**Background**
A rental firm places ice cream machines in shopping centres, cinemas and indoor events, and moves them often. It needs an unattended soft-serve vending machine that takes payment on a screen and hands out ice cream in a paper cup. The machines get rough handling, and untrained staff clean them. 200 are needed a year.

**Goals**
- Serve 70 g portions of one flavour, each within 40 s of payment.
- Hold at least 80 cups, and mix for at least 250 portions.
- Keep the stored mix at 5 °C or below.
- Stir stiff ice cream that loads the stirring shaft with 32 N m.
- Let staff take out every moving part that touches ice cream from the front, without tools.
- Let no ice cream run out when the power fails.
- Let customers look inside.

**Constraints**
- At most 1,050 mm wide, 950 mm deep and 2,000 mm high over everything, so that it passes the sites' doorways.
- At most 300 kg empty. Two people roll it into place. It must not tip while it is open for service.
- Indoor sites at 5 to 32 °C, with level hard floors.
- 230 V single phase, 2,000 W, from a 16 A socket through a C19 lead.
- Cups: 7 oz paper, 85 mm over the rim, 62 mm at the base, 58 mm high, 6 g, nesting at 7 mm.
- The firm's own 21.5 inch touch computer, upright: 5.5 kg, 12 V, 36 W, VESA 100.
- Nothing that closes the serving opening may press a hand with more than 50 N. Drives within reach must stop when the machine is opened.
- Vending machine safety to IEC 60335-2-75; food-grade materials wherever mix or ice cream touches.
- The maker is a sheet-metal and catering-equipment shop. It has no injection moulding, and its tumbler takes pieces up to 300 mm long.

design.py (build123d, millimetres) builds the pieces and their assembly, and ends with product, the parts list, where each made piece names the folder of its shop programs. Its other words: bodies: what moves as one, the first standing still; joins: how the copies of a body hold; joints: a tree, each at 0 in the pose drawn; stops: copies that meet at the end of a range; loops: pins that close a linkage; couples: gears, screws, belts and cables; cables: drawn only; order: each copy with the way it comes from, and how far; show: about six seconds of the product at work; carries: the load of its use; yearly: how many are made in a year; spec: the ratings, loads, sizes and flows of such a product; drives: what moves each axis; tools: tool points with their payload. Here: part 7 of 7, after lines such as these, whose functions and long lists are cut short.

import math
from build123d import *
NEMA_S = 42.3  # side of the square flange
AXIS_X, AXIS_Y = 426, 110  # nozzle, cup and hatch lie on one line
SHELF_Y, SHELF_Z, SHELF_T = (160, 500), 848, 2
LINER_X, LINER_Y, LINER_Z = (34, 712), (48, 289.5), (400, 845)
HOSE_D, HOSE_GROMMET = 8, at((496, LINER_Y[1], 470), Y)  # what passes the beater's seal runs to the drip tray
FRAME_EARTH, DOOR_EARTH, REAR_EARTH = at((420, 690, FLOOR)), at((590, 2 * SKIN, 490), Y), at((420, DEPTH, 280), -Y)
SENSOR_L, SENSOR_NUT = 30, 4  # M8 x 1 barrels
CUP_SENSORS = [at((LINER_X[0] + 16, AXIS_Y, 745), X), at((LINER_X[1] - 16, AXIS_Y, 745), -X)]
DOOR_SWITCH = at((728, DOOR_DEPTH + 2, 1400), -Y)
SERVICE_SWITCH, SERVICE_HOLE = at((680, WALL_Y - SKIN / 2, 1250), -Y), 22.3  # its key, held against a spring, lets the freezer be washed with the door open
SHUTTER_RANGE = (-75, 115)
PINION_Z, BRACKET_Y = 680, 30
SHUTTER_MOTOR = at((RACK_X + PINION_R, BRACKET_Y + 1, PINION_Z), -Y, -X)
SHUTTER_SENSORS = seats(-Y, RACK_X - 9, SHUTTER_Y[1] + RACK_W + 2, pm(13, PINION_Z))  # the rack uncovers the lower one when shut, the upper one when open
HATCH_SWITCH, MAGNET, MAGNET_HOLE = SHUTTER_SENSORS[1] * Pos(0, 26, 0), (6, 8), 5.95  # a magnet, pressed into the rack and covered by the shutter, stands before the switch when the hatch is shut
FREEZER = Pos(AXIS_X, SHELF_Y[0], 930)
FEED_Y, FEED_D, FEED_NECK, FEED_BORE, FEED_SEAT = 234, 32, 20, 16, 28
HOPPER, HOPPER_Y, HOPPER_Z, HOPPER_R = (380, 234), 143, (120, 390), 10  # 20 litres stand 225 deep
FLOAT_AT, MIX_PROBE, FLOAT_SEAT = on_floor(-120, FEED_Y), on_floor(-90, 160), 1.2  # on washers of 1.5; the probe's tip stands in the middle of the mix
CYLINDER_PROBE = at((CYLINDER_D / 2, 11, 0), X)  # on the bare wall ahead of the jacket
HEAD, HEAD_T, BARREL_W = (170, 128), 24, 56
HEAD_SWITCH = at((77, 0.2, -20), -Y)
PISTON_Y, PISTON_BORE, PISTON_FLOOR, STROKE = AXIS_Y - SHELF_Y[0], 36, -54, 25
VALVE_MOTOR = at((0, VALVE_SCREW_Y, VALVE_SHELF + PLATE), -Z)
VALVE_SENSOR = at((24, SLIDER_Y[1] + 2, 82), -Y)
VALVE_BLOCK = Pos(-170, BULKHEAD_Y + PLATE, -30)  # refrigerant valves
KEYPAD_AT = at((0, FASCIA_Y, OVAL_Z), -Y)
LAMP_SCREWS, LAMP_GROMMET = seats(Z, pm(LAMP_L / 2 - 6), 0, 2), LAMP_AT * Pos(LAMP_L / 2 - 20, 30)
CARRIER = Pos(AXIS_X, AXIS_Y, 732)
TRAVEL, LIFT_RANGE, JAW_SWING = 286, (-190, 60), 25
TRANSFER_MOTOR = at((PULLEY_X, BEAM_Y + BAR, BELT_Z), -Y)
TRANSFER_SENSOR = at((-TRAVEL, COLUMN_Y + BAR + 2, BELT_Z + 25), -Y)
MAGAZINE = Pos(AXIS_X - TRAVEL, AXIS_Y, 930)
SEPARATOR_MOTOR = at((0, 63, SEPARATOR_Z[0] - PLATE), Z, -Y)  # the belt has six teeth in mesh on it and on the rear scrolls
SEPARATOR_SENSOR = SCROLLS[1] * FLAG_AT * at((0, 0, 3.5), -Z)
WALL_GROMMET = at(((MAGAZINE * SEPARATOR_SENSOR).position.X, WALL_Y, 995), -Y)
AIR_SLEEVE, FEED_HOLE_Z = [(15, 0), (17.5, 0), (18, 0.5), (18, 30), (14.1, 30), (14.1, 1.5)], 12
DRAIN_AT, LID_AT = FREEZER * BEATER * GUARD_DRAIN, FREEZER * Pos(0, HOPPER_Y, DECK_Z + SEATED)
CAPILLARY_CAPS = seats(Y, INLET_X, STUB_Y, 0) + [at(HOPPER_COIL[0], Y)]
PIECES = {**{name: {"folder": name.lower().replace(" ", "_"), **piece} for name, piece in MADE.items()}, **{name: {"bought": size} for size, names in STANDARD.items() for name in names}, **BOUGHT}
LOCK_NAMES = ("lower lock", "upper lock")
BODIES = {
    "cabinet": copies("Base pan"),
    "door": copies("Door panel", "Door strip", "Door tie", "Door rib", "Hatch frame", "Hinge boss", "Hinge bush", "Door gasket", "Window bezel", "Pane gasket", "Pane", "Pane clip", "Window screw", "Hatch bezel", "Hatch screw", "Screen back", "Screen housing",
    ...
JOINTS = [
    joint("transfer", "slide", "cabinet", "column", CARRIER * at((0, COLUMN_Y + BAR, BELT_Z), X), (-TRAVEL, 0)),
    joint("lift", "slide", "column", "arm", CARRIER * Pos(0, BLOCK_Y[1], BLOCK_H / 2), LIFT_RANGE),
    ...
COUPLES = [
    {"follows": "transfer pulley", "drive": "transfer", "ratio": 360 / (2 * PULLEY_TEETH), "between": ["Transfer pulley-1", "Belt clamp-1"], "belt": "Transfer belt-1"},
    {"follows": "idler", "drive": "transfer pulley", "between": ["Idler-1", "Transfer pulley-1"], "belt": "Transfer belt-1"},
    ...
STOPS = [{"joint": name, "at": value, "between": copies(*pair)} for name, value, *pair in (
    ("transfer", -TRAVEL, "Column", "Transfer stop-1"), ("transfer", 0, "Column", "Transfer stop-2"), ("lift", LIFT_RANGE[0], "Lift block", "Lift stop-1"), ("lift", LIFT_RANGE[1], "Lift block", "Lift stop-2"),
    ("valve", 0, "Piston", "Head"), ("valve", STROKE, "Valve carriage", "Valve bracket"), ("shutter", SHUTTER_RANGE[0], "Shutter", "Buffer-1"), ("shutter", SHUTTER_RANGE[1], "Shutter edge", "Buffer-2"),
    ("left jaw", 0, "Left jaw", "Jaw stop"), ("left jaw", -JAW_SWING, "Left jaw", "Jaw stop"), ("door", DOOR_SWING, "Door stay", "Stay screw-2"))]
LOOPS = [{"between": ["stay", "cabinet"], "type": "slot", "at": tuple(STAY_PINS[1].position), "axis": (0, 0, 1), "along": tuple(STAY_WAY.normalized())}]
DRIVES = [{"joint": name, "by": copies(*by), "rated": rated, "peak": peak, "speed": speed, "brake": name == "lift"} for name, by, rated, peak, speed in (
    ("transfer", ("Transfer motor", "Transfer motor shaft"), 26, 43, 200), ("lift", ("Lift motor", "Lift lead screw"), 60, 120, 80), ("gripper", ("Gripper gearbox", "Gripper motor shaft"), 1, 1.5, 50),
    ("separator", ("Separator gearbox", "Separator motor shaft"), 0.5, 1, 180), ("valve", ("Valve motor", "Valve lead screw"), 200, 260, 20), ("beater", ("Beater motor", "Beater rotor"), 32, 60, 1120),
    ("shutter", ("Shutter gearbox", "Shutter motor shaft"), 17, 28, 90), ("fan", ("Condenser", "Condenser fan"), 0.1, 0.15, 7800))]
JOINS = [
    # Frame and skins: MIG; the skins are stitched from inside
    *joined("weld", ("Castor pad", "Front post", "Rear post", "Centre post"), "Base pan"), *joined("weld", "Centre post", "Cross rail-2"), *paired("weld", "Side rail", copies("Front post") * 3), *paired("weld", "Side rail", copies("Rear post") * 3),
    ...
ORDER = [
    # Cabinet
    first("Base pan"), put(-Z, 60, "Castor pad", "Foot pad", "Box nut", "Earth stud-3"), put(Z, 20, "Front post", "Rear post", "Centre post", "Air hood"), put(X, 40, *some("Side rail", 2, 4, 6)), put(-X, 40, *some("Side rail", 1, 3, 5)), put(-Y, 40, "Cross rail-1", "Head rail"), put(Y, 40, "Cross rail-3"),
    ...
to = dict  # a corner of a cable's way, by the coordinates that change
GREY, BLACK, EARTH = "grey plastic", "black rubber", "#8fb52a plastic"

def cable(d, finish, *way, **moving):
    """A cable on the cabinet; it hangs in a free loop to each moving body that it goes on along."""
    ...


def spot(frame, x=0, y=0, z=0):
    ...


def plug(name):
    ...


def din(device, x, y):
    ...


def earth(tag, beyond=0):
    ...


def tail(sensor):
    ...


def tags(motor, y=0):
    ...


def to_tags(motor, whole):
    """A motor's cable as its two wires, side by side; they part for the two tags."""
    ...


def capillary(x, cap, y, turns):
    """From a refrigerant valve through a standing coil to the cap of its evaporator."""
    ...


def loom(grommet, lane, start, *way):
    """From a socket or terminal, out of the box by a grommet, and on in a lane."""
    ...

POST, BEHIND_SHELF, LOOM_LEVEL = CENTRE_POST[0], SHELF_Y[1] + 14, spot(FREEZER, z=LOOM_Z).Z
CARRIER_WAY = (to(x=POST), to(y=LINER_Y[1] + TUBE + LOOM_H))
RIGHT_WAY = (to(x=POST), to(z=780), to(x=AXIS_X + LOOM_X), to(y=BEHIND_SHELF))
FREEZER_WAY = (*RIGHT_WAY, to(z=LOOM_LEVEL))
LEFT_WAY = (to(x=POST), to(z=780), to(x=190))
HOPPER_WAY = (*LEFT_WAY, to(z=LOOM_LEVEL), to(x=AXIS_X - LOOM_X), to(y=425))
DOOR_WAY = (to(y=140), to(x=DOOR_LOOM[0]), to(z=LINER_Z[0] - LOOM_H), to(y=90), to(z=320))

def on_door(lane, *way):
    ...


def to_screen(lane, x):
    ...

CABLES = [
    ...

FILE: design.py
    cable(4.5, BLACK, *loom(0, 2, plug("transfer motor"), *CARRIER_WAY, to(z=600)), spot(CARRIER * TRANSFER_MOTOR, 0, -65, -42.6), spot(CARRIER * TRANSFER_MOTOR, 0, -33, -42.6)),
    cable(3, GREY, *loom(0, 4, plug("transfer sensor"), *CARRIER_WAY), to(z=tail(CARRIER * TRANSFER_SENSOR).Z), to(x=tail(CARRIER * TRANSFER_SENSOR).X), tail(CARRIER * TRANSFER_SENSOR)),
    *[cable(3, GREY, *loom(0, lane, plug(f"{side} cup sensor"), *CARRIER_WAY), to(z=tail(sensor).Z), to(x=spot(sensor, z=-SENSOR_L - 12).X), to(y=AXIS_Y), tail(sensor))
      for lane, side, sensor in zip((6, 1), ("left", "right"), CUP_SENSORS)],
    # Freezer and door switch
    cable(4.5, BLACK, *loom(1, 0, plug("valve motor"), *FREEZER_WAY), to(y=spot(FREEZER * VALVE_MOTOR).Y), to(z=spot(FREEZER * VALVE_MOTOR, z=-40).Z), spot(FREEZER * VALVE_MOTOR, NEMA_S / 2, 0, -40)),
    cable(4, GREY, *loom(1, 1, plug("keypad"), *FREEZER_WAY), to(y=90), to(z=spot(FREEZER * KEYPAD_AT).Z), to(x=AXIS_X + 130), spot(FREEZER * KEYPAD_AT, 130, 0, -9.6)),
    cable(3, BLACK, *loom(1, 2, plug("lamp"), *FREEZER_WAY), to(y=spot(FREEZER * LAMP_GROMMET).Y), to(z=1090), to(x=spot(FREEZER * LAMP_GROMMET).X), spot(FREEZER * LAMP_GROMMET, z=15), spot(FREEZER * LAMP_GROMMET, 0, -16, 15)),
    cable(3, GREY, *loom(1, 4, plug("valve sensor"), *FREEZER_WAY), to(y=240), spot(FREEZER * VALVE_SENSOR, 110, 0, -50), spot(FREEZER * VALVE_SENSOR, z=-50), tail(FREEZER * VALVE_SENSOR)),
    cable(3, GREY, *loom(1, 5, plug("head switch"), *FREEZER_WAY), to(y=225), to(z=tail(FREEZER * HEAD_SWITCH).Z), to(x=tail(FREEZER * HEAD_SWITCH).X), tail(FREEZER * HEAD_SWITCH)),
    cable(2.5, GREY, *loom(1, 6, plug("cylinder probe"), *FREEZER_WAY), to(y=spot(FREEZER * CYLINDER_PROBE).Y), to(z=spot(FREEZER).Z), spot(FREEZER * CYLINDER_PROBE, z=6)),
    cable(3, GREY, *loom(1, 3, din(0, 8, -31), *RIGHT_WAY, to(z=860)), to(x=tail(DOOR_SWITCH).X), to(y=100), to(z=tail(DOOR_SWITCH).Z), tail(DOOR_SWITCH)),
    cable(3, GREY, *loom(3, 0, din(0, -8, 31), to(x=POST), to(z=730)), to(x=spot(SERVICE_SWITCH).X), to(z=spot(SERVICE_SWITCH).Z), spot(SERVICE_SWITCH, z=-45)),
    cable(HOSE_D, "white plastic", spot(DRAIN_AT, 18, 0, 9), spot(DRAIN_AT, 30, 0, 9), to(x=spot(HOSE_GROMMET).X, z=SHELF_Z + 12), to(y=SHELF_Y[1] + 35, z=SHELF_Z + 10), to(z=spot(HOSE_GROMMET).Z + 30),
          spot(HOSE_GROMMET, z=20), spot(HOSE_GROMMET, z=-20), to(y=AXIS_Y + 40, z=LINER_Z[0] + 45)),
    # Magazine, hopper and refrigerant valves
    *to_tags(MAGAZINE * SEPARATOR_MOTOR, cable(3.5, BLACK, *loom(2, 4, plug("separator motor"), *LEFT_WAY), to(z=tags(MAGAZINE * SEPARATOR_MOTOR).Z), to(y=330), to(x=tags(MAGAZINE * SEPARATOR_MOTOR).X), to(y=290), tags(MAGAZINE * SEPARATOR_MOTOR))),
    cable(3, GREY, *loom(2, 3, plug("separator sensor"), *LEFT_WAY, to(z=860)), to(y=260), to(x=WALL_GROMMET.position.X), to(z=WALL_GROMMET.position.Z), to(y=tail(MAGAZINE * SEPARATOR_SENSOR).Y), tail(MAGAZINE * SEPARATOR_SENSOR)),
    cable(4.5, GREY, *loom(2, 6, plug("float switch"), *HOPPER_WAY), to(y=spot(FREEZER * FLOAT_AT).Y), to(x=spot(FREEZER * FLOAT_AT).X), spot(FREEZER * FLOAT_AT, z=-14)),  # two cores
    cable(2.5, GREY, *loom(2, 0, plug("hopper probe"), *HOPPER_WAY), to(y=spot(FREEZER * MIX_PROBE).Y), to(x=spot(FREEZER * MIX_PROBE).X), spot(FREEZER * MIX_PROBE, z=-14)),
    *[cable(3.5, BLACK, *loom(2, lane, plug(f"{room} valve"), *LEFT_WAY), to(z=968), to(x=(coil_top := spot(FREEZER * VALVE_BLOCK, x, 12.5, 47)).X), to(y=coil_top.Y), coil_top)
      for lane, room, x in ((2, "hopper", -14), (1, "cylinder", 14))],
    capillary(12, CAPILLARY_CAPS[0], 545, 8), capillary(-12, CAPILLARY_CAPS[1], 590, 14),
    # Door
    *to_tags(SHUTTER_MOTOR, cable(3.5, BLACK, *loom(4, 0, plug("shutter motor"), *DOOR_WAY), door=on_door(0, to(x=tags(SHUTTER_MOTOR).X + 13), to(z=590), to(y=tags(SHUTTER_MOTOR).Y, z=630), to(z=PINION_Z), tags(SHUTTER_MOTOR)))),
    *[cable(d, GREY, *loom(4, lane, start, *DOOR_WAY), door=on_door(lane, to(x=x), to(z=580), to(y=66, z=630), to(z=tail(sensor).Z), to(x=tail(sensor).X), tail(sensor)))
      for d, lane, start, x, sensor in zip((3, 3, 4.5), (6, 1, 3), (plug("shut sensor"), plug("open sensor"), din(0, 8, 31)), (570, 580, 590), [*SHUTTER_SENSORS, HATCH_SWITCH])],  # four cores to the hatch switch
    cable(4, GREY, *loom(4, 2, plug("screen data"), *DOOR_WAY), door=to_screen(2, 4)),
    cable(4.5, BLACK, *loom(4, 5, din(4, 0, -31), *DOOR_WAY), door=to_screen(5, -4)),
    cable(3, EARTH, earth(1), *loom(4, 4, earth(1, 12), *DOOR_WAY), door=on_door(4, to(x=DOOR_EARTH.position.X), earth(5, 16), earth(5))),
]

SHOW = [
    {"move": {"shutter": SHUTTER_RANGE[1], **dict.fromkeys(LOCK_NAMES, 90)}, "seconds": 0.5},
    {"move": {"door": 110}, "seconds": 0.8},
    {"move": {"transfer": -TRAVEL, "gripper": JAW_SWING, "beater": 240}, "seconds": 0.8},
    {"move": {"lift": LIFT_RANGE[1], "beater": 360}, "seconds": 0.4},
    {"move": {"separator": 360, "gripper": 0, "beater": 540}, "seconds": 0.5},
    {"move": {"lift": 0, "beater": 600}, "seconds": 0.3},
    {"move": {"transfer": 0, "beater": 780}, "seconds": 0.6},
    {"move": {"lift": 55, "beater": 900}, "seconds": 0.4},
    {"light": True, "move": {"valve": STROKE, "lift": -70, "beater": 1260}, "seconds": 1},
    {"move": {"valve": 0, "lift": 0, "beater": 1440}, "seconds": 0.4},
    {"move": {"door": 0}, "seconds": 0.7},
    {"move": {**dict.fromkeys(LOCK_NAMES, 0), "gripper": JAW_SWING}, "seconds": 0.3},
    {"move": {"shutter": SHUTTER_RANGE[0]}, "seconds": 0.5},
]

product = {
    "name": "Soft-serve ice cream vending robot", "yearly": 200, "pieces": PIECES, "bodies": BODIES, "joins": JOINS, "joints": JOINTS, "couples": COUPLES, "stops": STOPS, "loops": LOOPS, "drives": DRIVES,
    "tools": [{"on": "Pedestal-1", "at": tuple(CARRIER.position), "payload_kg": 0.08}], "cables": CABLES, "order": ORDER, "show": SHOW,
    "carries": [{"on": ["Hopper floor-1"], "newtons": 215}],  # 20 litres of mix
    "spec": {
        "size": [950, 855, 1811], "grams": 260000, "volts": 230, "watts": 2000,
        "loads": [{"joint": "beater", "newton_metres": 32}], "mates": [["Screen back-1", "VESA 100"]],
        "flows": [{"of": "ice cream mix", "bar": 0.5, "in": tuple(spot(FREEZER, 0, FEED_Y, HOPPER_Z[0] + FEED_HOLE_Z)), "out": tuple(spot(FREEZER, 0, PISTON_Y, -HEAD[1] / 2 - 8)),
                   "open": {"valve": STROKE}, "shut": {"valve": 0}, "bore": 8}],
    },
}
